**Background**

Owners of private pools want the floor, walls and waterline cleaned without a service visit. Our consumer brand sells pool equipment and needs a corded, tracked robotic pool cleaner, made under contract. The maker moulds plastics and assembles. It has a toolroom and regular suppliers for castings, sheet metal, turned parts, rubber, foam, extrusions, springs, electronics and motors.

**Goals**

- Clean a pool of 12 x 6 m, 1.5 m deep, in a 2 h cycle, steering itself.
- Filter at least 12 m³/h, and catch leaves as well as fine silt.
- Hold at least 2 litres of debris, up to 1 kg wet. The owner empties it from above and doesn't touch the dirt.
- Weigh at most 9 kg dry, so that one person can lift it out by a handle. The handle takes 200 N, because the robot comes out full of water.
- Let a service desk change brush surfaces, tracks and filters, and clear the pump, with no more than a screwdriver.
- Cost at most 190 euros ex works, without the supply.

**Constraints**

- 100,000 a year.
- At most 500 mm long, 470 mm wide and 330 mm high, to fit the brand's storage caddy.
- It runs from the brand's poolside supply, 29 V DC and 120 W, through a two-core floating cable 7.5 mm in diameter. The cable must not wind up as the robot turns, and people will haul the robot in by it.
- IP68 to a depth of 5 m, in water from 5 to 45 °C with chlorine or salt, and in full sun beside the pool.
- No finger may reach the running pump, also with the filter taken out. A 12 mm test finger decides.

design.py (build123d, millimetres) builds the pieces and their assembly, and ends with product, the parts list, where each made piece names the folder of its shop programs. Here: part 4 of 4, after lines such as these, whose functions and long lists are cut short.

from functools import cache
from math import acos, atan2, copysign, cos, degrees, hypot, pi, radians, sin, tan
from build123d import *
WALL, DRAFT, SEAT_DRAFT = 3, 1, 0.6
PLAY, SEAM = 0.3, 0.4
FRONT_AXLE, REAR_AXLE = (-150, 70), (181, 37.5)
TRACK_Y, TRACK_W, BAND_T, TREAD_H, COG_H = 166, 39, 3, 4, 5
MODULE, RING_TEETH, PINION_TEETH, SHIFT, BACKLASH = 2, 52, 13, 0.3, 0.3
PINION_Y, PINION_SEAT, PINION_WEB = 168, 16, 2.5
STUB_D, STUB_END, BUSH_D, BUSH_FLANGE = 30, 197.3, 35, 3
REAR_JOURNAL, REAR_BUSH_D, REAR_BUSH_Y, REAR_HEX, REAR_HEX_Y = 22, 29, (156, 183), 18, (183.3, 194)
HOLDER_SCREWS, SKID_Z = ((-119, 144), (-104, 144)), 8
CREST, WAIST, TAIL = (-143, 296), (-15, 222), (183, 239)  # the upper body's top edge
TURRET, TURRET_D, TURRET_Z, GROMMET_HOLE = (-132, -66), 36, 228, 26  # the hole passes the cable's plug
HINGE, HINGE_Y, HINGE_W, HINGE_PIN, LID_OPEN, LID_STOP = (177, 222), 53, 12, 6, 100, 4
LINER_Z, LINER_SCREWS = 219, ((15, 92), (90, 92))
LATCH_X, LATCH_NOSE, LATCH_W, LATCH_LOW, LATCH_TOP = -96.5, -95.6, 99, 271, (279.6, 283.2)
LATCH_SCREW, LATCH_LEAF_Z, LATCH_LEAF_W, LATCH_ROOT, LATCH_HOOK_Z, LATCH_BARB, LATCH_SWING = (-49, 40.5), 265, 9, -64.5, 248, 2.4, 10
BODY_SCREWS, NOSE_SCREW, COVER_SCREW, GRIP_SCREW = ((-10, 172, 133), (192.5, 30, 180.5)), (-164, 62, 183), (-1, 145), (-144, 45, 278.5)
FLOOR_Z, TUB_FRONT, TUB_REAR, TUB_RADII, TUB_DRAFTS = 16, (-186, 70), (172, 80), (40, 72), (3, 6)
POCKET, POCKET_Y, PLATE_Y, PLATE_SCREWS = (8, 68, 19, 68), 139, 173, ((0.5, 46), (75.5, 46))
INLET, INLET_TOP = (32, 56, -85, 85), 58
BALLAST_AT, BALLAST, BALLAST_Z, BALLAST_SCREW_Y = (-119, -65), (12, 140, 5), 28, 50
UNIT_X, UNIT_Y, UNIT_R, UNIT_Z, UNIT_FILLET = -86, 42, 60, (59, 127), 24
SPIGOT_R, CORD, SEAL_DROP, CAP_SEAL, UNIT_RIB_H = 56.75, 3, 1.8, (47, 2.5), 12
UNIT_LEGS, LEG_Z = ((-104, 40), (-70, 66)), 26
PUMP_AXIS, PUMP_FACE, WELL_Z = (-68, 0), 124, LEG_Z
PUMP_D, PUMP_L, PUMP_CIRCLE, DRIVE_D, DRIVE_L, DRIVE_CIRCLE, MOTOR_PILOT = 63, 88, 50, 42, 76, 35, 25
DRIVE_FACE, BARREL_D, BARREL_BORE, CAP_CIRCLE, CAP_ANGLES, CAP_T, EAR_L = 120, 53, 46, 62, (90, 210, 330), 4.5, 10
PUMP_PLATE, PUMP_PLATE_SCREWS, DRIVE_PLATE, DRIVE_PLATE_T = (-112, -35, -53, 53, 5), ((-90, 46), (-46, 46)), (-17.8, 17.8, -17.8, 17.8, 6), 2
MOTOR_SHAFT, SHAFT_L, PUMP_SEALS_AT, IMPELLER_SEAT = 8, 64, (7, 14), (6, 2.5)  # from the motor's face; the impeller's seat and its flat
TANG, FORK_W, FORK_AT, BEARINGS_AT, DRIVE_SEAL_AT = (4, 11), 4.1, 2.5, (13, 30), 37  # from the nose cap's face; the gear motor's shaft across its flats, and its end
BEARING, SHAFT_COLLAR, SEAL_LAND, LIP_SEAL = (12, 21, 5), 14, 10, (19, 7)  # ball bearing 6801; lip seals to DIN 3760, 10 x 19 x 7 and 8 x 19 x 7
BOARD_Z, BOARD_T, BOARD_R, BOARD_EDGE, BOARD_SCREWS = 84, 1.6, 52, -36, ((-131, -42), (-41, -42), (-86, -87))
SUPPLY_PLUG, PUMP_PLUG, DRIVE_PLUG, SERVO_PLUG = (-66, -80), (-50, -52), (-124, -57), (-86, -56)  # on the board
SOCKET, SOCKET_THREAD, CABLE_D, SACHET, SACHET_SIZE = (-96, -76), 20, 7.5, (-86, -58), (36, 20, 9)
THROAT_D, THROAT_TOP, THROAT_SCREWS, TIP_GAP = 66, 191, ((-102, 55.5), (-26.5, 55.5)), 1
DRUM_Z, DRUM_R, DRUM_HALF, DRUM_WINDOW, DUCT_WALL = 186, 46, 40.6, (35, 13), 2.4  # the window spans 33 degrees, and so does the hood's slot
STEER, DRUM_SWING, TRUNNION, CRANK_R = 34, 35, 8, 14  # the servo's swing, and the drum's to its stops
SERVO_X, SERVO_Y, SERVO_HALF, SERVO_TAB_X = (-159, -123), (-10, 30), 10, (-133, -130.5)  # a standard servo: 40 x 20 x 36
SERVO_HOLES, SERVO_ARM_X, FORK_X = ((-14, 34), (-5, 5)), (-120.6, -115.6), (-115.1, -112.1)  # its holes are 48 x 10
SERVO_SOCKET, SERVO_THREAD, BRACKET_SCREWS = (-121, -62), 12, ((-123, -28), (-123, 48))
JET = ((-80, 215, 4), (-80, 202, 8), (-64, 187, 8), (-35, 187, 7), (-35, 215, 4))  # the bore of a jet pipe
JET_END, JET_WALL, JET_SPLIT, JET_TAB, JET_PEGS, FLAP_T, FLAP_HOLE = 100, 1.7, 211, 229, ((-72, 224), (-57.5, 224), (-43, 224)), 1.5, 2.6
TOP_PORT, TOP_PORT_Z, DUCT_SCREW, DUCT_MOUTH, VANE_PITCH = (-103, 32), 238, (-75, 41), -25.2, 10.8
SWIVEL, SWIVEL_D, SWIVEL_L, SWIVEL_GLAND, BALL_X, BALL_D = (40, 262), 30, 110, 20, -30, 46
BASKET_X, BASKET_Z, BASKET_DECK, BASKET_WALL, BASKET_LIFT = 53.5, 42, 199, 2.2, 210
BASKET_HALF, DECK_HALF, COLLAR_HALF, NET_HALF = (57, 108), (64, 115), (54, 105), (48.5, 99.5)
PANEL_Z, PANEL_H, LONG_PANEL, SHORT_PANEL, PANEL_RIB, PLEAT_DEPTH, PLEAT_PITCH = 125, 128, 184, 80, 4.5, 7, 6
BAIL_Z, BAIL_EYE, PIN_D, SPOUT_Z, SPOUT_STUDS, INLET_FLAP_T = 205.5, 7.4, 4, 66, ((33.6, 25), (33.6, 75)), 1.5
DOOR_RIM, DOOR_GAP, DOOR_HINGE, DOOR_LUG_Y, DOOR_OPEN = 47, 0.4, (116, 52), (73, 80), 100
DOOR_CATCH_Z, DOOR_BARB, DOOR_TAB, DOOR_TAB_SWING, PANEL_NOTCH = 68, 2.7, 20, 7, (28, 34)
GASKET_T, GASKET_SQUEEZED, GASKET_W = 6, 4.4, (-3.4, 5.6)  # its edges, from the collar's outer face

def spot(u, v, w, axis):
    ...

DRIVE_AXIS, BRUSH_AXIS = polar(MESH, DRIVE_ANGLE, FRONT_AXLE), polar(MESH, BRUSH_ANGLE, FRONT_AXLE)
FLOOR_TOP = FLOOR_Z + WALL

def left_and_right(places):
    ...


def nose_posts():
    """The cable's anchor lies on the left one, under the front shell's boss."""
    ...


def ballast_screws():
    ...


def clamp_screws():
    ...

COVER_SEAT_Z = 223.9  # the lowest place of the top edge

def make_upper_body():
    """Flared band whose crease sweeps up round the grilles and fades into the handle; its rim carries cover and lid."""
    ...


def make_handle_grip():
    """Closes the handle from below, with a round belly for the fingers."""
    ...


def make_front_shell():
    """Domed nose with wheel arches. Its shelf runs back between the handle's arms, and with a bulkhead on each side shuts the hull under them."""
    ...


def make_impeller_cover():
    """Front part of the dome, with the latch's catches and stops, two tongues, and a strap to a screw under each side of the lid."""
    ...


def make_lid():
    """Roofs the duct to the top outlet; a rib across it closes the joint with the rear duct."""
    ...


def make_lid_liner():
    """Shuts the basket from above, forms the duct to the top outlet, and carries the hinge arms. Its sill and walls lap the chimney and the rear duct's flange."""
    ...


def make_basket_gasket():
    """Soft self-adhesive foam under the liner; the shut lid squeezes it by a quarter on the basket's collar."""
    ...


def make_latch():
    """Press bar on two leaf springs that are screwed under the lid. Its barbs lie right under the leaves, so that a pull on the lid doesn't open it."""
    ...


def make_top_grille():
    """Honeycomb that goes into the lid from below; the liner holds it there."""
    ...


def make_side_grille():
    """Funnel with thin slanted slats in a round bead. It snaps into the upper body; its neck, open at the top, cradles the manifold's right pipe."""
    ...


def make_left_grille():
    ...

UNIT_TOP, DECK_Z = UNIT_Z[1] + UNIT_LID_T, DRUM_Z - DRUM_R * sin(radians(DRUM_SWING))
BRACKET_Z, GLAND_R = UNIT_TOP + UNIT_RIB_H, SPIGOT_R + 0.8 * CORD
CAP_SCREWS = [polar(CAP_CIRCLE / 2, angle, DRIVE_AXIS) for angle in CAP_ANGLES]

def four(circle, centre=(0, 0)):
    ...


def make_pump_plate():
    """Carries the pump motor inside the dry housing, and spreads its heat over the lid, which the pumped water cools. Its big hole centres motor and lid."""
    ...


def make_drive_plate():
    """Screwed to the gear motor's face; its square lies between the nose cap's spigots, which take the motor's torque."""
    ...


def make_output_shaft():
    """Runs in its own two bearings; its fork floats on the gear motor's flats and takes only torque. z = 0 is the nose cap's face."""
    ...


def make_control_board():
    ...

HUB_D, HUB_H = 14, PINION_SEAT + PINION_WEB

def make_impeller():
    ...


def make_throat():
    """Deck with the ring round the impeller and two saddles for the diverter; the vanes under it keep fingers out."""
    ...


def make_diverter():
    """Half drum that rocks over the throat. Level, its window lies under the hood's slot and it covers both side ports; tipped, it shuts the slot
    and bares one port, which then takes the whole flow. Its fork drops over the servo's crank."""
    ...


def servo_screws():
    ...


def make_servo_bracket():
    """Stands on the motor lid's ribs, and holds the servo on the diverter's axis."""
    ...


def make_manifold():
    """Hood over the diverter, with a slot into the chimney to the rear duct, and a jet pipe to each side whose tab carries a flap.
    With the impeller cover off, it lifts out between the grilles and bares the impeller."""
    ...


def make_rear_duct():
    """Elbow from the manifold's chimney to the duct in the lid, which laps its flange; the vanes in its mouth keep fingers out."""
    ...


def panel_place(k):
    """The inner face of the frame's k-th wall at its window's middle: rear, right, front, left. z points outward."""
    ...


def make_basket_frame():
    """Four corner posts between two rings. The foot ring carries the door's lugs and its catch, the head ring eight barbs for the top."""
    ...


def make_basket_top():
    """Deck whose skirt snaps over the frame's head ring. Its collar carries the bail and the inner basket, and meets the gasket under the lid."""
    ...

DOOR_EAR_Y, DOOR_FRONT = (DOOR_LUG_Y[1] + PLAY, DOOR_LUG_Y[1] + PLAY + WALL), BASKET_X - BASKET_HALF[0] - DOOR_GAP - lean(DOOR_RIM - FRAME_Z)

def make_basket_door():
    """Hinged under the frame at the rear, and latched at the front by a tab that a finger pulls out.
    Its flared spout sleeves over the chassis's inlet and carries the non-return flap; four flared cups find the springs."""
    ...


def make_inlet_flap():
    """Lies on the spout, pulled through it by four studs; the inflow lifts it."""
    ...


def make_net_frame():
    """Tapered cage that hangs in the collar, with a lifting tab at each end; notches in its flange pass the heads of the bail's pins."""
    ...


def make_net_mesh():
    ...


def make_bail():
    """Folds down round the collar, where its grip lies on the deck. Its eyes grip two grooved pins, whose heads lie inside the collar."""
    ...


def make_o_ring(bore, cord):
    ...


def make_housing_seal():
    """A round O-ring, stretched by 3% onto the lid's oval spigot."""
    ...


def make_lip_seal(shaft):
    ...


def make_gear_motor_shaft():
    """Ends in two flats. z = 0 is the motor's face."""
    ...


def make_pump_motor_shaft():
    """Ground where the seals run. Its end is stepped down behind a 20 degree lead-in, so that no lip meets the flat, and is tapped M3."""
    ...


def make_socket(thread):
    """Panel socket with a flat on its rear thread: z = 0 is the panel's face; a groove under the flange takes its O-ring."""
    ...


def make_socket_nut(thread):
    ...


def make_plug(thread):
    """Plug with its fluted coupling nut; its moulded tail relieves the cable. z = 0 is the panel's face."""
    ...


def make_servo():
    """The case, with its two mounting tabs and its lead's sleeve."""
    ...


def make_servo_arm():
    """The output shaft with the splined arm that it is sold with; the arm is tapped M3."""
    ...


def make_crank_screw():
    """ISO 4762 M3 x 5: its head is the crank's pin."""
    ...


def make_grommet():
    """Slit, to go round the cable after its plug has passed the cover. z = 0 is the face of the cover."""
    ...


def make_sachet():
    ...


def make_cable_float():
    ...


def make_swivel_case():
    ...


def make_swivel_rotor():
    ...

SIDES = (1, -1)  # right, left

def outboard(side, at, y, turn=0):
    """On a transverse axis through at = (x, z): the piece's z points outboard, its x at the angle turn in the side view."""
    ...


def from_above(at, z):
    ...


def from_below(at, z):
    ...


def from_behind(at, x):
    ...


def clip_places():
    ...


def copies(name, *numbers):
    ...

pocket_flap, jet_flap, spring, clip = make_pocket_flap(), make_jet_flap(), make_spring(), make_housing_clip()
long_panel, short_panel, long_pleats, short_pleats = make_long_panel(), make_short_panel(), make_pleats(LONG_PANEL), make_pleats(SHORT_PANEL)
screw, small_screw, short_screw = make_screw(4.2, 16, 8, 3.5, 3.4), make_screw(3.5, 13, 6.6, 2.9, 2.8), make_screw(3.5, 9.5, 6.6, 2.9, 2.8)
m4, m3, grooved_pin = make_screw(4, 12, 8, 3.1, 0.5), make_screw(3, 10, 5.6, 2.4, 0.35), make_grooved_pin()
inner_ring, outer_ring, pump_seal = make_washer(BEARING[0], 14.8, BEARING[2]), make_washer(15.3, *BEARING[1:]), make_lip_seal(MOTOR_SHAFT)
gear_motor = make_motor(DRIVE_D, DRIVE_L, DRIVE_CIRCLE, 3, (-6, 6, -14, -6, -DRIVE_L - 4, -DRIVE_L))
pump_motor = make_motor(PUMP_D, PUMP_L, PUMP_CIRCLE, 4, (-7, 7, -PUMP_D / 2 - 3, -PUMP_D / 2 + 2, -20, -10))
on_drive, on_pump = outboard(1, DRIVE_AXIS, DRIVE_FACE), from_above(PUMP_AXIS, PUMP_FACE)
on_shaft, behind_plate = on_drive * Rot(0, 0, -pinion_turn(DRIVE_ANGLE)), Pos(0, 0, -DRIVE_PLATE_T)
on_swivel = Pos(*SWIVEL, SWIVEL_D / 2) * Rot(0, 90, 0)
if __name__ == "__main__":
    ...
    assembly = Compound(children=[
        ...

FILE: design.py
        Pos() * make_housing_seal(),  # Housing seal-1
        on_drive * Pos(0, 0, 0.4 * CAP_SEAL[1]) * make_o_ring(*CAP_SEAL),  # Cap seal-1
        on_drive * behind_plate * make_drive_plate(),  # Drive plate-1
        on_drive * behind_plate * gear_motor,  # Gear motor-1
        on_shaft * behind_plate * make_gear_motor_shaft(),  # Gear motor shaft-1
        on_shaft * make_output_shaft(),  # Output shaft-1
        *[on_shaft * Pos(0, 0, z) * inner_ring for z in BEARINGS_AT],  # Bearing inner ring
        *[on_shaft * Pos(0, 0, z) * outer_ring for z in BEARINGS_AT],  # Bearing outer ring
        on_shaft * Pos(0, 0, DRIVE_SEAL_AT) * make_lip_seal(SEAL_LAND),  # Drive lip seal-1
        Pos(0, 0, PUMP_FACE) * make_pump_plate(),  # Pump plate-1
        on_pump * pump_motor,  # Pump motor-1
        on_pump * make_pump_motor_shaft(),  # Pump motor shaft-1
        *[on_pump * Pos(0, 0, z) * pump_seal for z in PUMP_SEALS_AT],  # Pump lip seal
        Pos(UNIT_X, -UNIT_Y, BOARD_Z) * make_control_board(),  # Control board-1
        Pos(*SACHET, UNIT_Z[0] + WALL) * make_sachet(),  # Drying sachet-1
        from_above(SOCKET, UNIT_TOP) * make_socket(SOCKET_THREAD),  # Socket-1
        from_above(SOCKET, UNIT_TOP + 0.8) * make_o_ring(SOCKET_THREAD, 2),  # Socket seal-1
        from_above(SOCKET, UNIT_Z[1]) * make_socket_nut(SOCKET_THREAD),  # Socket nut-1
        from_above(SOCKET, UNIT_TOP) * make_plug(SOCKET_THREAD),  # Plug-1
        from_above(SERVO_SOCKET, UNIT_TOP) * make_socket(SERVO_THREAD),  # Servo socket-1
        from_above(SERVO_SOCKET, UNIT_TOP + 0.8) * make_o_ring(SERVO_THREAD, 2),  # Servo socket seal-1
        from_above(SERVO_SOCKET, UNIT_Z[1]) * make_socket_nut(SERVO_THREAD),  # Servo socket nut-1
        from_above(SERVO_SOCKET, UNIT_TOP) * make_plug(SERVO_THREAD),  # Servo plug-1
        Pos() * make_servo_bracket(),  # Servo bracket-1
        Pos() * make_servo(),  # Steering servo-1
        Pos() * make_servo_arm(),  # Steering servo arm-1
        from_behind((0, DRUM_Z - CRANK_R), SERVO_ARM_X[1]) * make_crank_screw(),  # Crank screw, thread lock-1
        on_pump * Pos(0, 0, SHAFT_L - PINION_SEAT) * make_impeller(),  # Impeller-1
        Pos() * make_throat(),  # Throat-1
        Pos() * make_diverter(),  # Diverter-1
        Pos() * make_manifold(),  # Manifold-1
        Pos() * make_rear_duct(),  # Rear duct-1
        *[Pos(0, y, 0) * Rot(90, 0, 0) * jet_flap for y in (JET_END + FLAP_T, -JET_END)],  # Jet flap
        Pos() * make_front_shell(),  # Front shell-1
        Pos() * make_upper_body(),  # Upper body-1
        Pos() * make_handle_grip(),  # Handle grip-1
        Pos() * make_side_grille(),  # Right grille-1
        Pos() * make_left_grille(),  # Left grille-1
        Pos() * make_impeller_cover(),  # Impeller cover-1
        from_above(TURRET, TURRET_Z) * make_grommet(),  # Grommet-1
        Pos() * make_lid(),  # Lid-1
        Pos() * make_lid_liner(),  # Lid liner-1
        Pos(0, 0, LINER_Z - GASKET_T) * make_basket_gasket(),  # Basket gasket-1
        Pos() * make_latch(),  # Latch-1
        Pos() * make_top_grille(),  # Top grille-1
        Pos() * make_basket_frame(),  # Basket frame-1
        Pos() * make_basket_top(),  # Basket top-1
        Pos() * make_basket_door(),  # Basket door-1
        Pos(0, 0, SPOUT_Z) * make_inlet_flap(),  # Inlet flap-1
        *[panel_place(k) * long_panel for k in (0, 2)],  # Long panel
        *[panel_place(k) * short_panel for k in (1, 3)],  # Short panel
        *[panel_place(k) * long_pleats for k in (0, 2)],  # Long filter
        *[panel_place(k) * short_pleats for k in (1, 3)],  # Short filter
        Pos() * make_net_frame(),  # Net frame-1
        Pos() * make_net_mesh(),  # Net mesh-1
        Pos() * make_bail(),  # Bail-1
        *[Pos(BASKET_X + s * (COLLAR_HALF[0] - BASKET_WALL - PLAY), 0, BAIL_Z) * Rot(0, -90 * s, 0) * grooved_pin for s in SIDES],  # Bail pin
        *[outboard(s, DOOR_HINGE, DOOR_EAR_Y[1] + 0.2) * grooved_pin for s in SIDES],  # Door pin
        Pos(BALL_X, SWIVEL[1], BALL_D / 2) * Rot(0, 90, 0) * make_cable_float(),  # Cable float-1
        on_swivel * make_swivel_case(),  # Swivel case-1
        on_swivel * make_swivel_rotor(),  # Swivel rotor-1
        *[outboard(s, at, y) * screw for at, y in ((FRONT_AXLE, STUB_END + WALL), (REAR_AXLE, REAR_HEX_Y[1] + WALL)) for s in SIDES],  # Wheel screw
        *[from_below(p, FLOOR_Z - WALL) * screw for p in left_and_right(HOLDER_SCREWS)],  # Holder screw
        *[from_below(p, LEG_Z - WALL) * screw for p in left_and_right(UNIT_LEGS)],  # Leg screw
        *[from_below(p, p[2] - WALL) * screw for p in (*left_and_right(BODY_SCREWS), *nose_posts())],  # Body screw
        *[from_above(p, DECK_Z + WALL) * screw for p in left_and_right(THROAT_SCREWS)],  # Manifold screw
        *[outboard(s, at, PLATE_Y + 2.5) * small_screw for s in SIDES for at in PLATE_SCREWS],  # Plate screw
        *[from_above(p, BALLAST_Z + BALLAST[2]) * small_screw for p in ballast_screws()],  # Ballast screw
        *[outboard(1, at, DRIVE_FACE + CAP_T) * small_screw for at in CAP_SCREWS],  # Cap screw
        *[from_above(p, TOP_PORT_Z + WALL) * small_screw for p in left_and_right([DUCT_SCREW])],  # Duct screw
        *[from_below(p, p[2] - 2.5) * short_screw for p in left_and_right([GRIP_SCREW])],  # Grip screw
        *[from_above(p, COVER_SEAT_Z + 2.5) * small_screw for p in left_and_right([COVER_SCREW])],  # Cover screw
        *[from_below(p, LINER_Z + 15 - DUCT_WALL) * small_screw for p in left_and_right(LINER_SCREWS)],  # Liner screw
        *[from_below(p, PUMP_FACE) * small_screw for p in left_and_right(PUMP_PLATE_SCREWS)],  # Pump plate screw
        *[from_behind(p, TURRET[0] + WALL) * small_screw for p in clamp_screws()],  # Saddle screw
        outboard(1, BRUSH_AXIS, PINION_Y + HUB_H) * small_screw,  # Brush screw-1
        *[from_below(p, LATCH_LEAF_Z - 0.8) * short_screw for p in left_and_right([LATCH_SCREW])],  # Latch screw
        *[from_above(p, BOARD_Z + BOARD_T) * short_screw for p in BOARD_SCREWS],  # Board screw
        *[from_above(p, BRACKET_Z + 2.5) * short_screw for p in BRACKET_SCREWS],  # Bracket screw
        *[from_behind(p, SERVO_TAB_X[1]) * short_screw for p in servo_screws()],  # Servo screw
        on_shaft * Pos(0, 0, SHAFT_L + PINION_WEB) * m4,  # Pinion screw, thread lock-1
        on_pump * Pos(0, 0, SHAFT_L + PINION_WEB) * m3,  # Impeller screw, thread lock-1
        *[from_above(p, UNIT_Z[1]) * m4 for p in four(PUMP_CIRCLE, PUMP_AXIS)],  # Pump screw, thread lock
        *[outboard(1, p, DRIVE_FACE) * m3 for p in four(DRIVE_CIRCLE, DRIVE_AXIS)],  # Drive screw, thread lock
    ])

    GREY, WHITE, BLUE, BLACK, IVORY = "#4b4f52 plastic", "#f3f3f1 plastic", "#3566bf plastic", "#1b1c1e plastic", "#e9e7df plastic"
    POM, EPDM, FILLED = "acetal (POM)", "rubber EPDM", "PP-GF30"
    MADE = {
        ("ASA", GREY): ["Chassis", "Upper body", "Handle grip", "Side cover", "Right side plate", "Left side plate"],
        ("ASA", WHITE): ["Front shell", "Impeller cover", "Lid", "Lid liner", "Servo bracket"],
        ("ASA", BLUE): ["Right grille", "Left grille", "Top grille"],
        ("PP", GREY): ["Front wheel", "Rear wheel", "Basket frame"],
        ("ABS", GREY): ["Long panel", "Short panel"],
        ("PP", WHITE): ["Basket top", "Basket door", "Net frame", "Bail"],
        ("PP", BLACK): ["Throat", "Diverter", "Manifold", "Rear duct"],
        (FILLED, BLACK): ["Motor housing", "Motor lid", "Nose cap", "Cable anchor", "Cable saddle"],
        ("PA6-GF30", BLACK): ["Impeller"],
        (POM, IVORY): ["Front bush", "Rear bush", "Brush bush", "Pinion", "Brush pinion", "Housing clip"],
        (POM, GREY): ["Wheel disc", "Roller adapter", "Brush adapter", "Brush drive adapter", "Right brush holder", "Left brush holder"],
        (POM, BLUE): ["Latch"],
        ("PVC", GREY): ["Roller tube", "Brush tube"],
        ("TPE", BLUE): ["Roller skin", "Brush skin"],
        ("TPU", BLUE): ["Track"],  # 90 Shore A
        (EPDM, "black rubber"): ["Drain flap", "Skirt", "Pocket flap", "Jet flap", "Inlet flap"],
        ("foam", WHITE): ["Float"],
        ("foam", "black rubber"): ["Basket gasket"],
        ("aluminium 5052-H32", "aluminium"): ["Pump plate", "Drive plate"],
        ("stainless steel 316", "stainless steel"): ["Output shaft", "Ballast"],
        ("FR4", "green"): ["Control board"],
    }
    STAINLESS = {
        "TAPPING 4.2x16": ["Wheel screw", "Holder screw", "Leg screw", "Body screw", "Manifold screw"],
        "TAPPING 3.5x13": ["Plate screw", "Ballast screw", "Cap screw", "Duct screw", "Cover screw", "Liner screw", "Brush screw", "Pump plate screw", "Saddle screw"],
        "TAPPING 3.5x9.5": ["Grip screw", "Latch screw", "Board screw", "Bracket screw", "Servo screw"],
        "ISO7045 M4x12": ["Pinion screw, thread lock", "Pump screw, thread lock"],
        "ISO7045 M3x10": ["Impeller screw, thread lock", "Drive screw, thread lock"],
        "ISO4762 M3x5": ["Crank screw, thread lock"],
        "round head grooved pin ISO 8746 4 x 10": ["Bail pin", "Door pin"],
    }
    GEAR_MOTOR = "planetary gear motor 42 mm, 24 V 20 W, 120 rpm, 1 N m, with Hall sensor, 8 mm shaft with two flats"
    PUMP_MOTOR = "DC motor 63 mm, 24 V 70 W, 2800 rpm, 0.22 N m, with thermal cut-out, ball bearings and a ground 8 mm stainless shaft"
    SERVO = "underwater servo, standard size 40 x 20 x 36, 5 V 0.7 A, 0.3 N m, with potentiometer, IP68"
    CABLE_SWIVEL = "cable swivel with slip ring, 2 poles, 30 V 8 A, IP68"

    def thread(male, d, pitch, a, b):
        return {"male": male, "d": d, "pitch": pitch, "from": list(a), "to": list(b)}

    def connector(socket, plug, d, rating, grams):
        """A panel socket with its nut and O-ring, and the plug that screws onto it."""
        def part(name, weight, male, *spans):
            return {"bought": name, "material": "PA6", "finish": BLACK, "grams": weight,
                    "threads": [thread(male, d, 1.5, (0, 0, a), (0, 0, b)) for a, b in spans]}
        return {socket: part(f"panel socket M{d} with flat, {rating}, IP68", grams, True, (0, -15), (3.5, 13)),
                f"{socket} nut": part(f"nylon lock nut M{d} x 1.5", 2, False, (0, -6)),
                f"{socket} seal": {"bought": f"ORING {d}x2", "material": EPDM},
                plug: part(f"keyed cable plug M{d} with coupling nut, {rating}, IP68", grams + 2, False, (4.5, 13))}

    def put(names, way=None, travel=40, **more):
        return {"put": [names] if isinstance(names, str) else names, **({"from": way, "travel": travel} if way else {}), **more}

    def both(name, travel=60, first=1):
        """The right copy from the right, then the left one from the left."""
        return [put(f"{name}-{first + k}", [0, s, 0], travel) for k, s in enumerate(SIDES)]

    def hinge(name, at, axis, on="frame", **more):
        return {"name": name, "type": "hinge", "on": on, "moves": name, "at": list(at), "axis": axis, **more}

    def lead(d, finish, *points, on="frame"):
        return {"d": d, "finish": finish, "through": [[on, list(at), list(way)] for at, way in points]}

    def pair(*points):
        """A red and a black core, side by side."""
        return [lead(2.4, finish, *(((x + by, y, z + by), way) for (x, y, z), way in points)) for finish, by in (("red plastic", -1.4), ("black plastic", 1.4))]

    UP, DOWN, RIGHT, LEFT, BACK, AHEAD = [0, 0, 1], [0, 0, -1], [0, 1, 0], [0, -1, 0], [1, 0, 0], [-1, 0, 0]
    PANELS = (("Long", 1, AHEAD), ("Long", 2, BACK), ("Short", 1, LEFT), ("Short", 2, RIGHT))  # each with the way to the basket's middle
    CLIP_WAYS = [list(place.x_axis.direction) for place in clip_places()]
    SOCKET_STEPS = [step for s in ("Socket", "Servo socket")
                    for step in (put(f"{s} seal-1", UP, 50), put(f"{s}-1", UP, 60), put(f"{s} nut-1", DOWN, 100))]
    PLUG_Z = BOARD_Z + BOARD_T + 12

    product = {
        "name": "Tracked robotic pool cleaner",
        "yearly": 100000,
        "pieces": {
            **{name: {"folder": name.lower().replace(" ", "_"), "material": material, "finish": finish} for (material, finish), names in MADE.items()
               for name in names},
            **{name: {"bought": size, "material": "stainless steel 316", "finish": "stainless steel"} for size, names in STAINLESS.items()
               for name in names},
            "Basket spring": {"folder": "basket_spring", "material": "stainless steel 304", "finish": "stainless steel", "flexible": True},
            "Cap seal": {"bought": "ORING 47x2.5", "material": EPDM},
            **{f"Bearing {ring} ring": {"bought": "BEARING 6801", "material": "bearing steel 100Cr6", "finish": "steel"}
               for ring in ("inner", "outer")},
            "Housing seal": {"bought": "O-ring 162 x 3, EPDM 70", "material": EPDM, "finish": "black rubber", "grams": 5},
            **{f"{name} lip seal": {"bought": f"twin-lip shaft seal {d} x 19 x 7, NBR, stainless spring", "material": "rubber NBR", "finish": "black rubber", "grams": 3}
               for name, d in (("Drive", SEAL_LAND), ("Pump", MOTOR_SHAFT))},
            "Gear motor": {"bought": GEAR_MOTOR, "material": "steel", "finish": "zinc steel", "grams": 490,
                           "threads": [thread(False, 3, 0.5, (*p, 0), (*p, -10)) for p in four(DRIVE_CIRCLE)]},
            "Gear motor shaft": {"bought": GEAR_MOTOR, "material": "stainless steel 420", "finish": "steel", "grams": 12},
            "Pump motor": {"bought": PUMP_MOTOR, "material": "steel", "finish": "zinc steel", "grams": 1040,
                           "threads": [thread(False, 4, 0.7, (*p, 0), (*p, -10)) for p in four(PUMP_CIRCLE)]},
            "Pump motor shaft": {"bought": PUMP_MOTOR, "material": "stainless steel 316", "finish": "steel", "grams": 30,
                                 "threads": [thread(False, 3, 0.5, (0, 0, SHAFT_L), (0, 0, SHAFT_L - 10))]},
            "Drying sachet": {"bought": "silica gel sachet 5 g", "material": "fabric", "finish": WHITE, "grams": 6},
            **connector("Socket", "Plug", SOCKET_THREAD, "2 poles, 30 V 10 A", 14),
            **connector("Servo socket", "Servo plug", SERVO_THREAD, "3 poles, 30 V 4 A", 6),
            "Steering servo": {"bought": SERVO, "material": "PA6", "finish": WHITE, "grams": 42},
            "Steering servo arm": {"bought": SERVO, "material": "stainless steel 316", "finish": BLACK, "grams": 9,
                                   "threads": [thread(False, 3, 0.5, *((x, 0, DRUM_Z - CRANK_R) for x in SERVO_ARM_X[::-1]))]},
            "Grommet": {"bought": "split grommet for 7.5 mm cable, 26 mm hole", "material": EPDM, "finish": "black rubber", "grams": 7},
            "Cable float": {"bought": "clip-on cable float 46 mm", "material": "PP", "finish": BLUE, "grams": 14},
            "Swivel case": {"bought": CABLE_SWIVEL, "material": "PA6", "finish": WHITE, "grams": 45},
            "Swivel rotor": {"bought": CABLE_SWIVEL, "material": "PA6", "finish": WHITE, "grams": 25},
            "Long filter": {"bought": "pleated polyester filter pack 180 x 124, notched, porous", "material": "fabric", "finish": WHITE, "grams": 16},
            "Short filter": {"bought": "pleated polyester filter pack 76 x 124, porous", "material": "fabric", "finish": WHITE, "grams": 7},
            "Net mesh": {"bought": "PP filter mesh sleeve, 100 micron", "material": "PP", "finish": WHITE, "grams": 6},
        },
        "bodies": {
            "frame": ["Chassis-1"],
            "drive": ["Gear motor shaft-1", "Output shaft-1", *copies("Bearing inner ring", 1, 2), "Pinion-1", "Pinion screw, thread lock-1"],
            "right wheel": ["Front wheel-1"],
            "left wheel": ["Front wheel-2"],
            "roller": ["Roller tube-1", "Roller skin-1", *copies("Roller adapter", 1, 2), *copies("Rear wheel", 1, 2), *copies("Wheel screw", 3, 4)],
            "brush": ["Brush tube-1", "Brush skin-1", "Brush adapter-1", "Brush drive adapter-1", "Brush pinion-1", "Brush screw-1"],
            "impeller": ["Pump motor shaft-1", "Impeller-1", "Impeller screw, thread lock-1"],
            "steering": ["Steering servo arm-1", "Crank screw, thread lock-1"],
            "diverter": ["Diverter-1"],
            "lid": ["Lid-1", "Lid liner-1", "Basket gasket-1", "Latch-1", "Top grille-1", *copies("Liner screw", 1, 2, 3, 4), *copies("Latch screw", 1, 2)],
            "basket": ["Basket frame-1", "Basket top-1", *copies("Door pin", 1, 2), "Net frame-1", "Net mesh-1",
                       *(f"{size} {part}-{k}" for size, k, _ in PANELS for part in ("panel", "filter"))],
            "door": ["Basket door-1", "Inlet flap-1"],
            "bail": ["Bail-1", *copies("Bail pin", 1, 2)],
            "swivel": ["Swivel rotor-1"],
        },
        "joins": [
            *([name, "Chassis-1", "snap"] for name in ("Drain flap-1", "Skirt-1", *copies("Side cover", 1, 2))),
            *([name, "Chassis-1", "press"] for name in ("Float-1", *copies("Rear bush", 1, 2), *copies("Basket spring", 1, 2, 3, 4))),
            *([f"{part}-{k}", f"{side} {seat}-1", "press"] for part, seat in (("Pocket flap", "side plate"), ("Brush bush", "brush holder"))
              for k, side in ((1, "Right"), (2, "Left"))),
            ["Pinion-1", "Output shaft-1", "press"], ["Roller skin-1", "Roller tube-1", "snap"], ["Brush skin-1", "Brush tube-1", "snap"],
            *([name, "Nose cap-1", "press"] for name in (*copies("Bearing outer ring", 1, 2), "Drive lip seal-1")),
            *([name, "Motor lid-1", "press"] for name in copies("Pump lip seal", 1, 2)),
            *([f"Bearing inner ring-{k}", "Output shaft-1", "press"] for k in (1, 2)),
            *([f"Housing clip-{k}", "Motor lid-1", "snap"] for k in range(1, 7)),
            ["Drying sachet-1", "Motor housing-1", "press"],
            *([name, "Manifold-1", "press"] for name in copies("Jet flap", 1, 2)),
            ["Right grille-1", "Upper body-1", "snap"], ["Left grille-1", "Upper body-1", "snap"], ["Grommet-1", "Impeller cover-1", "snap"],
            ["Basket gasket-1", "Lid liner-1", "glue"], ["Inlet flap-1", "Basket door-1", "snap"],
            *([name, "Basket frame-1", "press"] for name in copies("Door pin", 1, 2)),
            *([f"{size} panel-{k}", "Basket frame-1", "snap"] for size, k, _ in PANELS),
            *([f"{size} filter-{k}", f"{size} panel-{k}", "glue"] for size, k, _ in PANELS),
            ["Net mesh-1", "Net frame-1", "weld"], ["Basket top-1", "Basket frame-1", "snap"], ["Net frame-1", "Basket top-1", "rests"],
            *([name, "Bail-1", "press"] for name in copies("Bail pin", 1, 2)),
        ],
        "joints": [
            hinge("drive", spot(*DRIVE_AXIS, DRIVE_FACE + BEARINGS_AT[1], "y"), LEFT),
            hinge("right wheel", spot(*FRONT_AXLE, TRACK_Y + TRACK_W / 2, "y"), LEFT),
            hinge("roller", spot(*REAR_AXLE, 0, "y"), LEFT),
            hinge("left wheel", spot(*FRONT_AXLE, -TRACK_Y - TRACK_W / 2, "y"), LEFT),
            hinge("brush", spot(*BRUSH_AXIS, 0, "y"), LEFT),
            hinge("impeller", (*PUMP_AXIS, PUMP_FACE), DOWN),  # clockwise from above, the blades' low edges lead
            hinge("steering", (SERVO_X[1], 0, DRUM_Z), BACK, range=[-STEER, STEER]),
            hinge("diverter", (*PUMP_AXIS, DRUM_Z), BACK, range=[-DRUM_SWING, DRUM_SWING]),
            # The lid's keyholes let go of their pins only when it stands open
            hinge("lid", spot(*HINGE, 0, "y"), RIGHT, range=[0, LID_OPEN], after={"latch": LATCH_SWING}, holds_by=["Latch-1", "Impeller cover-1"],
                  lifts_off=True),
            {"name": "basket", "type": "slide", "on": "frame", "moves": "basket", "at": [BASKET_X, 0, BASKET_Z], "axis": UP,
             "range": [0, BASKET_LIFT], "after": {"lid": LID_OPEN}, "comes_out": True, "holds_by": "hand"},
            hinge("door", spot(*DOOR_HINGE, 0, "y"), LEFT, on="basket", range=[0, DOOR_OPEN],
                  after={"lid": LID_OPEN, "basket": BASKET_LIFT, "door latch": DOOR_TAB_SWING}, holds_by=["Basket door-1", "Basket frame-1"]),
            hinge("bail", (BASKET_X, 0, BAIL_Z), BACK, on="basket", range=[0, 180], after={"lid": LID_OPEN}, holds_by="hand"),
            hinge("swivel", (SWIVEL[0] + SWIVEL_L / 2, SWIVEL[1], SWIVEL_D / 2), BACK),
        ],
        "stops": [
            *({"joint": "diverter", "at": at, "between": ["Diverter-1", "Throat-1"]} for at in (-DRUM_SWING, DRUM_SWING)),
            {"joint": "lid", "at": 0, "between": ["Lid-1", "Upper body-1"]},
            {"joint": "lid", "at": LID_OPEN, "between": ["Lid liner-1", "Upper body-1"]},
            {"joint": "latch", "at": LATCH_SWING, "between": ["latch", "Impeller cover-1"]},
            {"joint": "door", "at": DOOR_OPEN, "between": ["Basket door-1", "Basket frame-1"]},
            *({"joint": "bail", "at": at, "between": ["Bail-1", "Basket top-1"]} for at in (0, 180)),
        ],
        "followers": [{"joint": "diverter", "between": ["Diverter-1", "Crank screw, thread lock-1"], "pushed": True}],
        "couples": [
            {"follows": "right wheel", "drive": "drive", "ratio": PINION_TEETH / RING_TEETH, "between": ["Front wheel-1", "Pinion-1"]},
            {"follows": "brush", "drive": "right wheel", "ratio": RING_TEETH / PINION_TEETH, "between": ["Brush pinion-1", "Front wheel-1"]},
            {"follows": "roller", "drive": "right wheel", "between": ["Rear wheel-1", "Front wheel-1"], "belt": "Track-1"},
            {"follows": "left wheel", "drive": "roller", "between": ["Front wheel-2", "Rear wheel-2"], "belt": "Track-2"},
        ],
        "rolls": {"along": AHEAD, "wheels": [["right wheel", "Front wheel-1"], ["left wheel", "Front wheel-2"]], "driven_by": "right wheel"},
        # The drain flap and the pocket flaps bend open too, when it is lifted out full of water
        "limbs": [
            {"name": "latch", "of": "Latch-1", "box": [[LATCH_X - 5, -LATCH_W, 230], [LATCH_SCREW[0] - 5.8, LATCH_W, 290]],
             "at": [LATCH_ROOT, 0, LATCH_LEAF_Z], "axis": LEFT, "range": [0, LATCH_SWING]},
            {"name": "door latch", "of": "Basket door-1", "box": [[DOOR_FRONT - 10, -DOOR_TAB, DOOR_RIM + 0.2], [DOOR_FRONT + 1, DOOR_TAB, DOOR_CATCH_Z + 12]],
             "at": [DOOR_FRONT - BASKET_WALL / 2, 0, DOOR_RIM], "axis": LEFT, "range": [0, DOOR_TAB_SWING]},
            {"name": "inlet flap", "of": "Inlet flap-1", "box": [[INLET[0] + 5, -100, -1], [INLET[1] + 10, 100, 3]],
             "at": [INLET[0] + 5, 0, SPOUT_Z + INLET_FLAP_T / 2], "axis": LEFT, "range": [0, 60]},
            *({"name": name, "of": f"Jet flap-{k}", "box": [[JET[0][0] - 3, DRUM_Z - 3, -1], [JET[-1][0] + 3, JET[0][1], 3]],
               "at": [JET[0][0], s * (JET_END + FLAP_T / 2), JET[0][1]], "axis": [s, 0, 0], "range": [0, 50]}
              for name, k, s in (("right flap", 1, 1), ("left flap", 2, -1))),
        ],

        # Rails: 29 V DC, 4.2 A at most, from the poolside supply (a cabinet of its own, whose button is the stop)
        #   through swivel, floating cable, plug and socket to J1 and fuse F1;
        #   5 V, 1 A, from converter U5 for the servo and gate driver U6; 3.3 V, 20 mA, from regulator U1 for controller U2, tilt sensor U3 and the Hall sensor.
        # Pump motor, 2.9 A from the rail, one way, held under 0.3 N m by its shunt R5: driver U6, switch Q1, J2, pump lead, the motor's own thermal cut-out.
        # Gear motor, 0.85 A, held under 1.6 A and 1.9 N m by bridge U4: J3, drive lead, which also brings the Hall pulses to U2.
        # Steering servo, 0.7 A at most, pulses from U2: J4, inner lead, servo socket and plug, the servo's own lead.
        # Both 24 V motors are pulsed down from the rail; U2 stops them when the pump's low current shows that it runs in air.
        # The supply cable lies slack between its anchor and its plug. The three leads from the motor lid to the board are 175 to 200 long,
        #   so they are plugged in with the lid raised clear of the housing; their loops then fold into the bay in front of the pump motor.
        "cables": [
            lead(CABLE_D, "#2f74d0 plastic", ((*SOCKET, UNIT_TOP + 30), UP), ((-94, -109, 197), (0, -1, 0.1)), ((-110, -148, 171), (-0.5, -0.2, -1)),
                 ((-137, -113, 131), (-0.2, 1, 0)), ((*TURRET, NOSE_SCREW[2] - 9), UP), ((*TURRET, TURRET_Z + 9), UP), ((-128, -34, 271), (0.2, 1, 0.2)),
                 ((-118, 20, 272), (0.22, 1, 0)), ((-91, 108, 275), (0.33, 0.9, -0.05)), ((-78, 190, 238), (0, 0.65, -0.75)),
                 ((-112, 250, 100), (-0.2, 0.15, -1)), ((BALL_X - 40, SWIVEL[1], BALL_D / 2), BACK), ((BALL_X + 27, SWIVEL[1], BALL_D / 2), BACK),
                 *(((SWIVEL[0] + x, SWIVEL[1], SWIVEL_D / 2), BACK) for x in (0, SWIVEL_GLAND))),
            lead(CABLE_D, "#2f74d0 plastic", *(((SWIVEL[0] + SWIVEL_L + x, SWIVEL[1], SWIVEL_D / 2), BACK) for x in (-SWIVEL_GLAND, 40)),
                 on="swivel"),  # runs on for 14 m to the supply
            *pair(((*SOCKET, UNIT_TOP - 15), DOWN), ((-105, -58, 101), (-0.7, 1, 0)), ((-126, -21, 115), (0, 1, 0.1)), ((-113, -3, 117), BACK),
                  ((-97, -22, 118), (0.3, -1, 0)), ((-74, -66, 117), (0.5, -1, -0.3)), ((*SUPPLY_PLUG, PLUG_Z), DOWN)),
            *pair(((*PUMP_PLUG, PLUG_Z), UP), ((-63, -58, 111), (-1, -0.2, 0.1)), ((-91, -31, 100), (-0.6, 1, -0.4)), ((-112, -7, 98), (-1, 0, 0.1)),
                  ((-124, -22, 104), (0.1, -1, 0.2)), ((-82, -48, 113), BACK), ((PUMP_AXIS[0], -PUMP_D / 2 - 3, PUMP_FACE - 15), RIGHT)),
            lead(3, "grey plastic", ((*SERVO_PLUG, PLUG_Z - 6), UP), ((-95, -45, 106), (-0.6, 1, 0)), ((-100, -18, 88), (0, 1, -0.8)), ((-117, -1, 75), AHEAD),
                 ((-135, -21, 84), (0.1, -1, 0.5)), ((-121, -50, 98), (0.3, -1, 0.7)), ((*SERVO_SOCKET, UNIT_TOP - 15), UP)),
            lead(3, "black rubber", ((*SERVO_SOCKET, UNIT_TOP + 30), UP), ((-127, -50, 177), (-0.7, 1, 0.4)), ((-145, -33, 183), (-0.9, 1, 0.3)),
                 ((SERVO_X[0] + 5, SERVO_Y[0] - 3, DRUM_Z), RIGHT)),
            lead(4, "grey plastic", ((*DRIVE_PLUG, PLUG_Z - 4), UP), ((-131, -39, 114), (-0.3, 1, 0.2)), ((-133, 0, 105), (0.1, 1, -0.1)),
                 ((DRIVE_AXIS[0], DRIVE_FACE - DRIVE_PLATE_T - DRIVE_L - 4, DRIVE_AXIS[1] + 10), RIGHT)),
        ],
        "order": [
            put("Chassis-1"), put("Drain flap-1", DOWN, 100), put("Skirt-1", DOWN, 30), put(copies("Basket spring", 1, 2, 3, 4), UP, 180),
            put("Ballast-1", UP, 180), put(copies("Ballast screw", 1, 2), UP, 180),
            {"group": "output shaft", "steps": [put("Output shaft-1"), *(put([f"Bearing inner ring-{k}", f"Bearing outer ring-{k}"], way) for k, way in ((1, LEFT), (2, RIGHT)))]},
            *({"group": motor, "steps": [put([f"{motor}-1", f"{motor} shaft-1"]), put(f"{name} plate-1", out, 70), put(copies(f"{name} screw, thread lock", 1, 2, 3, 4), out, 70)]}
              for name, motor, out in (("Drive", "Gear motor", RIGHT), ("Pump", "Pump motor", UP))),
            {"group": "drive", "steps": [put("Nose cap-1"), put("@output shaft", LEFT, 70), put("Drive lip seal-1", RIGHT), put("Cap seal-1", LEFT, 20),
                                         put("@Gear motor", LEFT, 20)]},
            {"group": "pump", "steps": [put("Motor lid-1"), *SOCKET_STEPS, put("@Pump motor", DOWN, 80), put(copies("Pump plate screw", 1, 2, 3, 4), DOWN, 110),
                                        put("Pump lip seal-1", UP, 60), put("Pump lip seal-2", UP, 60), put("Housing seal-1", DOWN, 100)]},
            {"group": "servo", "steps": [put("Servo bracket-1"), put(["Steering servo-1", "Steering servo arm-1"], UP),
                                         put(copies("Servo screw", 1, 2, 3, 4), BACK), put("Crank screw, thread lock-1", BACK)]},
            {"group": "motor unit", "steps": [
                put("Motor housing-1"), put("Drying sachet-1", UP, 80), put("Control board-1", UP, 60), put(copies("Board screw", 1, 2, 3), UP, 60),
                put("@drive", RIGHT, 100), put(copies("Cap screw", 1, 2, 3), RIGHT, 80), put("@pump", UP, 110),
                *(put(f"Housing clip-{k + 1}", way) for k, way in enumerate(CLIP_WAYS)), put("Impeller-1", UP), put("Impeller screw, thread lock-1", UP),
                put("@servo", UP, 70), put(copies("Bracket screw", 1, 2), UP, 70), put("Servo plug-1", UP, 70)]},
            put("@motor unit", path=[[0, -30, 0], [0, 0, 180]]), put(copies("Leg screw", 1, 2, 3, 4), DOWN), put("Pinion-1", RIGHT, 50),
            put("Pinion screw, thread lock-1", RIGHT),
            put("Throat-1", UP), put("Diverter-1", UP), put("Float-1", UP, 140), put("Cable anchor-1", UP, 80),
            put("Front shell-1", UP, 200), put(copies("Body screw", 5, 6), DOWN, 200),
            {"group": "upper body", "steps": [put("Upper body-1"), put("Handle grip-1", DOWN, 180), put(copies("Grip screw", 1, 2), DOWN, 180)]},
            put("@upper body", UP, 170), put(copies("Body screw", 1, 2, 3, 4), DOWN, 200), put("Right grille-1", RIGHT, 100),
            put("Left grille-1", LEFT, 100),
            # The plug has passed the impeller cover's hole before it is screwed on; the cover waits on the cable
            put("Plug-1", UP, 170), put("Cable saddle-1", path=[[30, 0, 0], [0, 0, 130]]), put(copies("Saddle screw", 1, 2), path=[[36, 0, 0], [0, 0, 130]]),
            {"group": "manifold", "steps": [put("Manifold-1"), *both("Jet flap", 20)]},
            put("@manifold", UP, 140), put(copies("Manifold screw", 1, 2, 3, 4), UP, 150), put("Rear duct-1", UP, 70), put(copies("Duct screw", 1, 2), UP, 70),
            *(step for k, side, out, into in ((1, "Right", RIGHT, LEFT), (2, "Left", LEFT, RIGHT)) for step in (
                {"group": f"{side} plate", "steps": [put(f"{side} side plate-1"), put(f"Pocket flap-{k}", into)]},
                put(f"@{side} plate", out, 70), put(copies("Plate screw", 2 * k - 1, 2 * k), out, 50),
                {"group": f"{side} holder", "steps": [put(f"{side} brush holder-1"), put(f"Brush bush-{k}", into)]})),
            {"group": "brush", "steps": [put("Brush tube-1"), put("Brush skin-1", in_place="opened"), put("Brush drive adapter-1", RIGHT),
                                         put("Brush adapter-1", LEFT),
                                         put("@Right holder", RIGHT, 60), put("@Left holder", LEFT)]},
            put("@brush", DOWN, 90), put(copies("Holder screw", 1, 2, 3, 4), DOWN), put("Brush pinion-1", RIGHT), put("Brush screw-1", RIGHT),
            {"group": "roller", "steps": [put("Roller tube-1"), put("Roller skin-1", in_place="opened"), *both("Roller adapter")]},
            put("@roller", BACK, 100), *both("Rear bush"), *both("Rear wheel"), *both("Wheel screw", first=3),
            *both("Front bush"), *both("Front wheel"), *both("Wheel disc"), *both("Wheel screw"),
            put(copies("Track", 1, 2), in_place="opened"),  # stretched over the wheels' flanges
            *both("Side cover"),
            {"group": "impeller cover", "steps": [put("Impeller cover-1"), put("Grommet-1", UP, 70)]},
            put("@impeller cover", path=[[7, 0, 4.2], [85, 0, 80]]), put(copies("Cover screw", 1, 2), UP, 80),
            *({"group": f"{size} panel {k}", "steps": [put(f"{size} panel-{k}"), put(f"{size} filter-{k}", way)]} for size, k, way in PANELS),
            {"group": "door", "steps": [put("Basket door-1"), put("Inlet flap-1", UP)]},
            {"group": "net", "steps": [put("Net frame-1"), put("Net mesh-1", UP, 160)]},
            {"group": "basket", "steps": [put("Basket frame-1"), put("Basket top-1", UP),
                                          *(put(f"@{size} panel {k}", path=[[12 * v for v in way], [0, 0, -160]]) for size, k, way in PANELS),
                                          put("@door", DOWN), *both("Door pin", 40), put("Bail-1", UP),
                                          *(put(f"Bail pin-{k}", path=[[12 * v for v in way], [0, 0, 30]]) for k, way in ((1, AHEAD), (2, BACK))),
                                          put("@net", UP, 170)]},
            put("@basket", UP, 260),
            {"group": "lid", "steps": [put("Lid-1"), put("Top grille-1", DOWN, 60), put("Latch-1", path=[[0, 0, -4], [-60, 0, 0]]),
                                       put(copies("Latch screw", 1, 2), DOWN, 60),
                                       put("Lid liner-1", DOWN, 70), put(copies("Liner screw", 1, 2, 3, 4), DOWN), put("Basket gasket-1", DOWN)]},
            put("@lid", UP, 100, turn={"at": [HINGE[0], 0, HINGE[1]], "axis": RIGHT, "angle": LID_OPEN}),
            put("Cable float-1", RIGHT), put(["Swivel case-1", "Swivel rotor-1"], RIGHT),
        ],
        "show": [
            {"move": {"drive": 720, "impeller": 2160, "inlet flap": 60}, "seconds": 1.5, "steady": True},
            {"move": {"drive": 360, "impeller": 3240, "steering": STEER, "right flap": 50, "swivel": 90}, "seconds": 0.75, "steady": True},
            {"move": {"drive": 0, "impeller": 4320, "steering": -STEER, "right flap": 0, "left flap": 50, "swivel": 180}, "seconds": 0.75,
             "steady": True},
            {"move": {"steering": 0, "left flap": 0, "inlet flap": 0, "latch": LATCH_SWING}, "seconds": 0.4},
            {"move": {"lid": LID_OPEN}, "seconds": 0.8}, {"move": {"bail": 90, "latch": 0}, "seconds": 0.4},
            {"move": {"basket": BASKET_LIFT}, "seconds": 0.8}, {"move": {"door latch": DOOR_TAB_SWING}, "seconds": 0.2},
            {"move": {"door": DOOR_OPEN}, "seconds": 0.6},
        ],
        "drives": [
            {"joint": "drive", "by": ["Gear motor-1", "Gear motor shaft-1"], "rated": 1, "peak": 1.9, "speed": 720},
            {"joint": "impeller", "by": ["Pump motor-1", "Pump motor shaft-1"], "rated": 0.22, "peak": 0.3, "speed": 16800},
            {"joint": "steering", "by": ["Steering servo-1", "Steering servo arm-1"], "rated": 0.1, "peak": 0.3, "speed": 260},
        ],
        "tools": [{"on": "Basket frame-1", "at": [BASKET_X, 0, PANEL_Z], "payload_kg": 1}],
        "spec": {
            "grams": 7500, "volts": 29, "watts": 120, "ip": 68, "depth_m": 5, "rpm": 2800, "celsius": [5, 45],
            "flows": [{"of": "water", "bar": 0.1, "in": [(INLET[0] + INLET[1]) / 2, 0, FLOOR_TOP + 5], "out": [150, 4, 255],
                       "open": {"inlet flap": 60}, "bore": 4}],  # bore: no passage may be narrower
            "loads": [{"on": "Upper body-1", "newtons": 200, "way": UP, "at": [CREST[0], 0, CREST[1] - 3]}],  # lifted out full of water
        },
    }
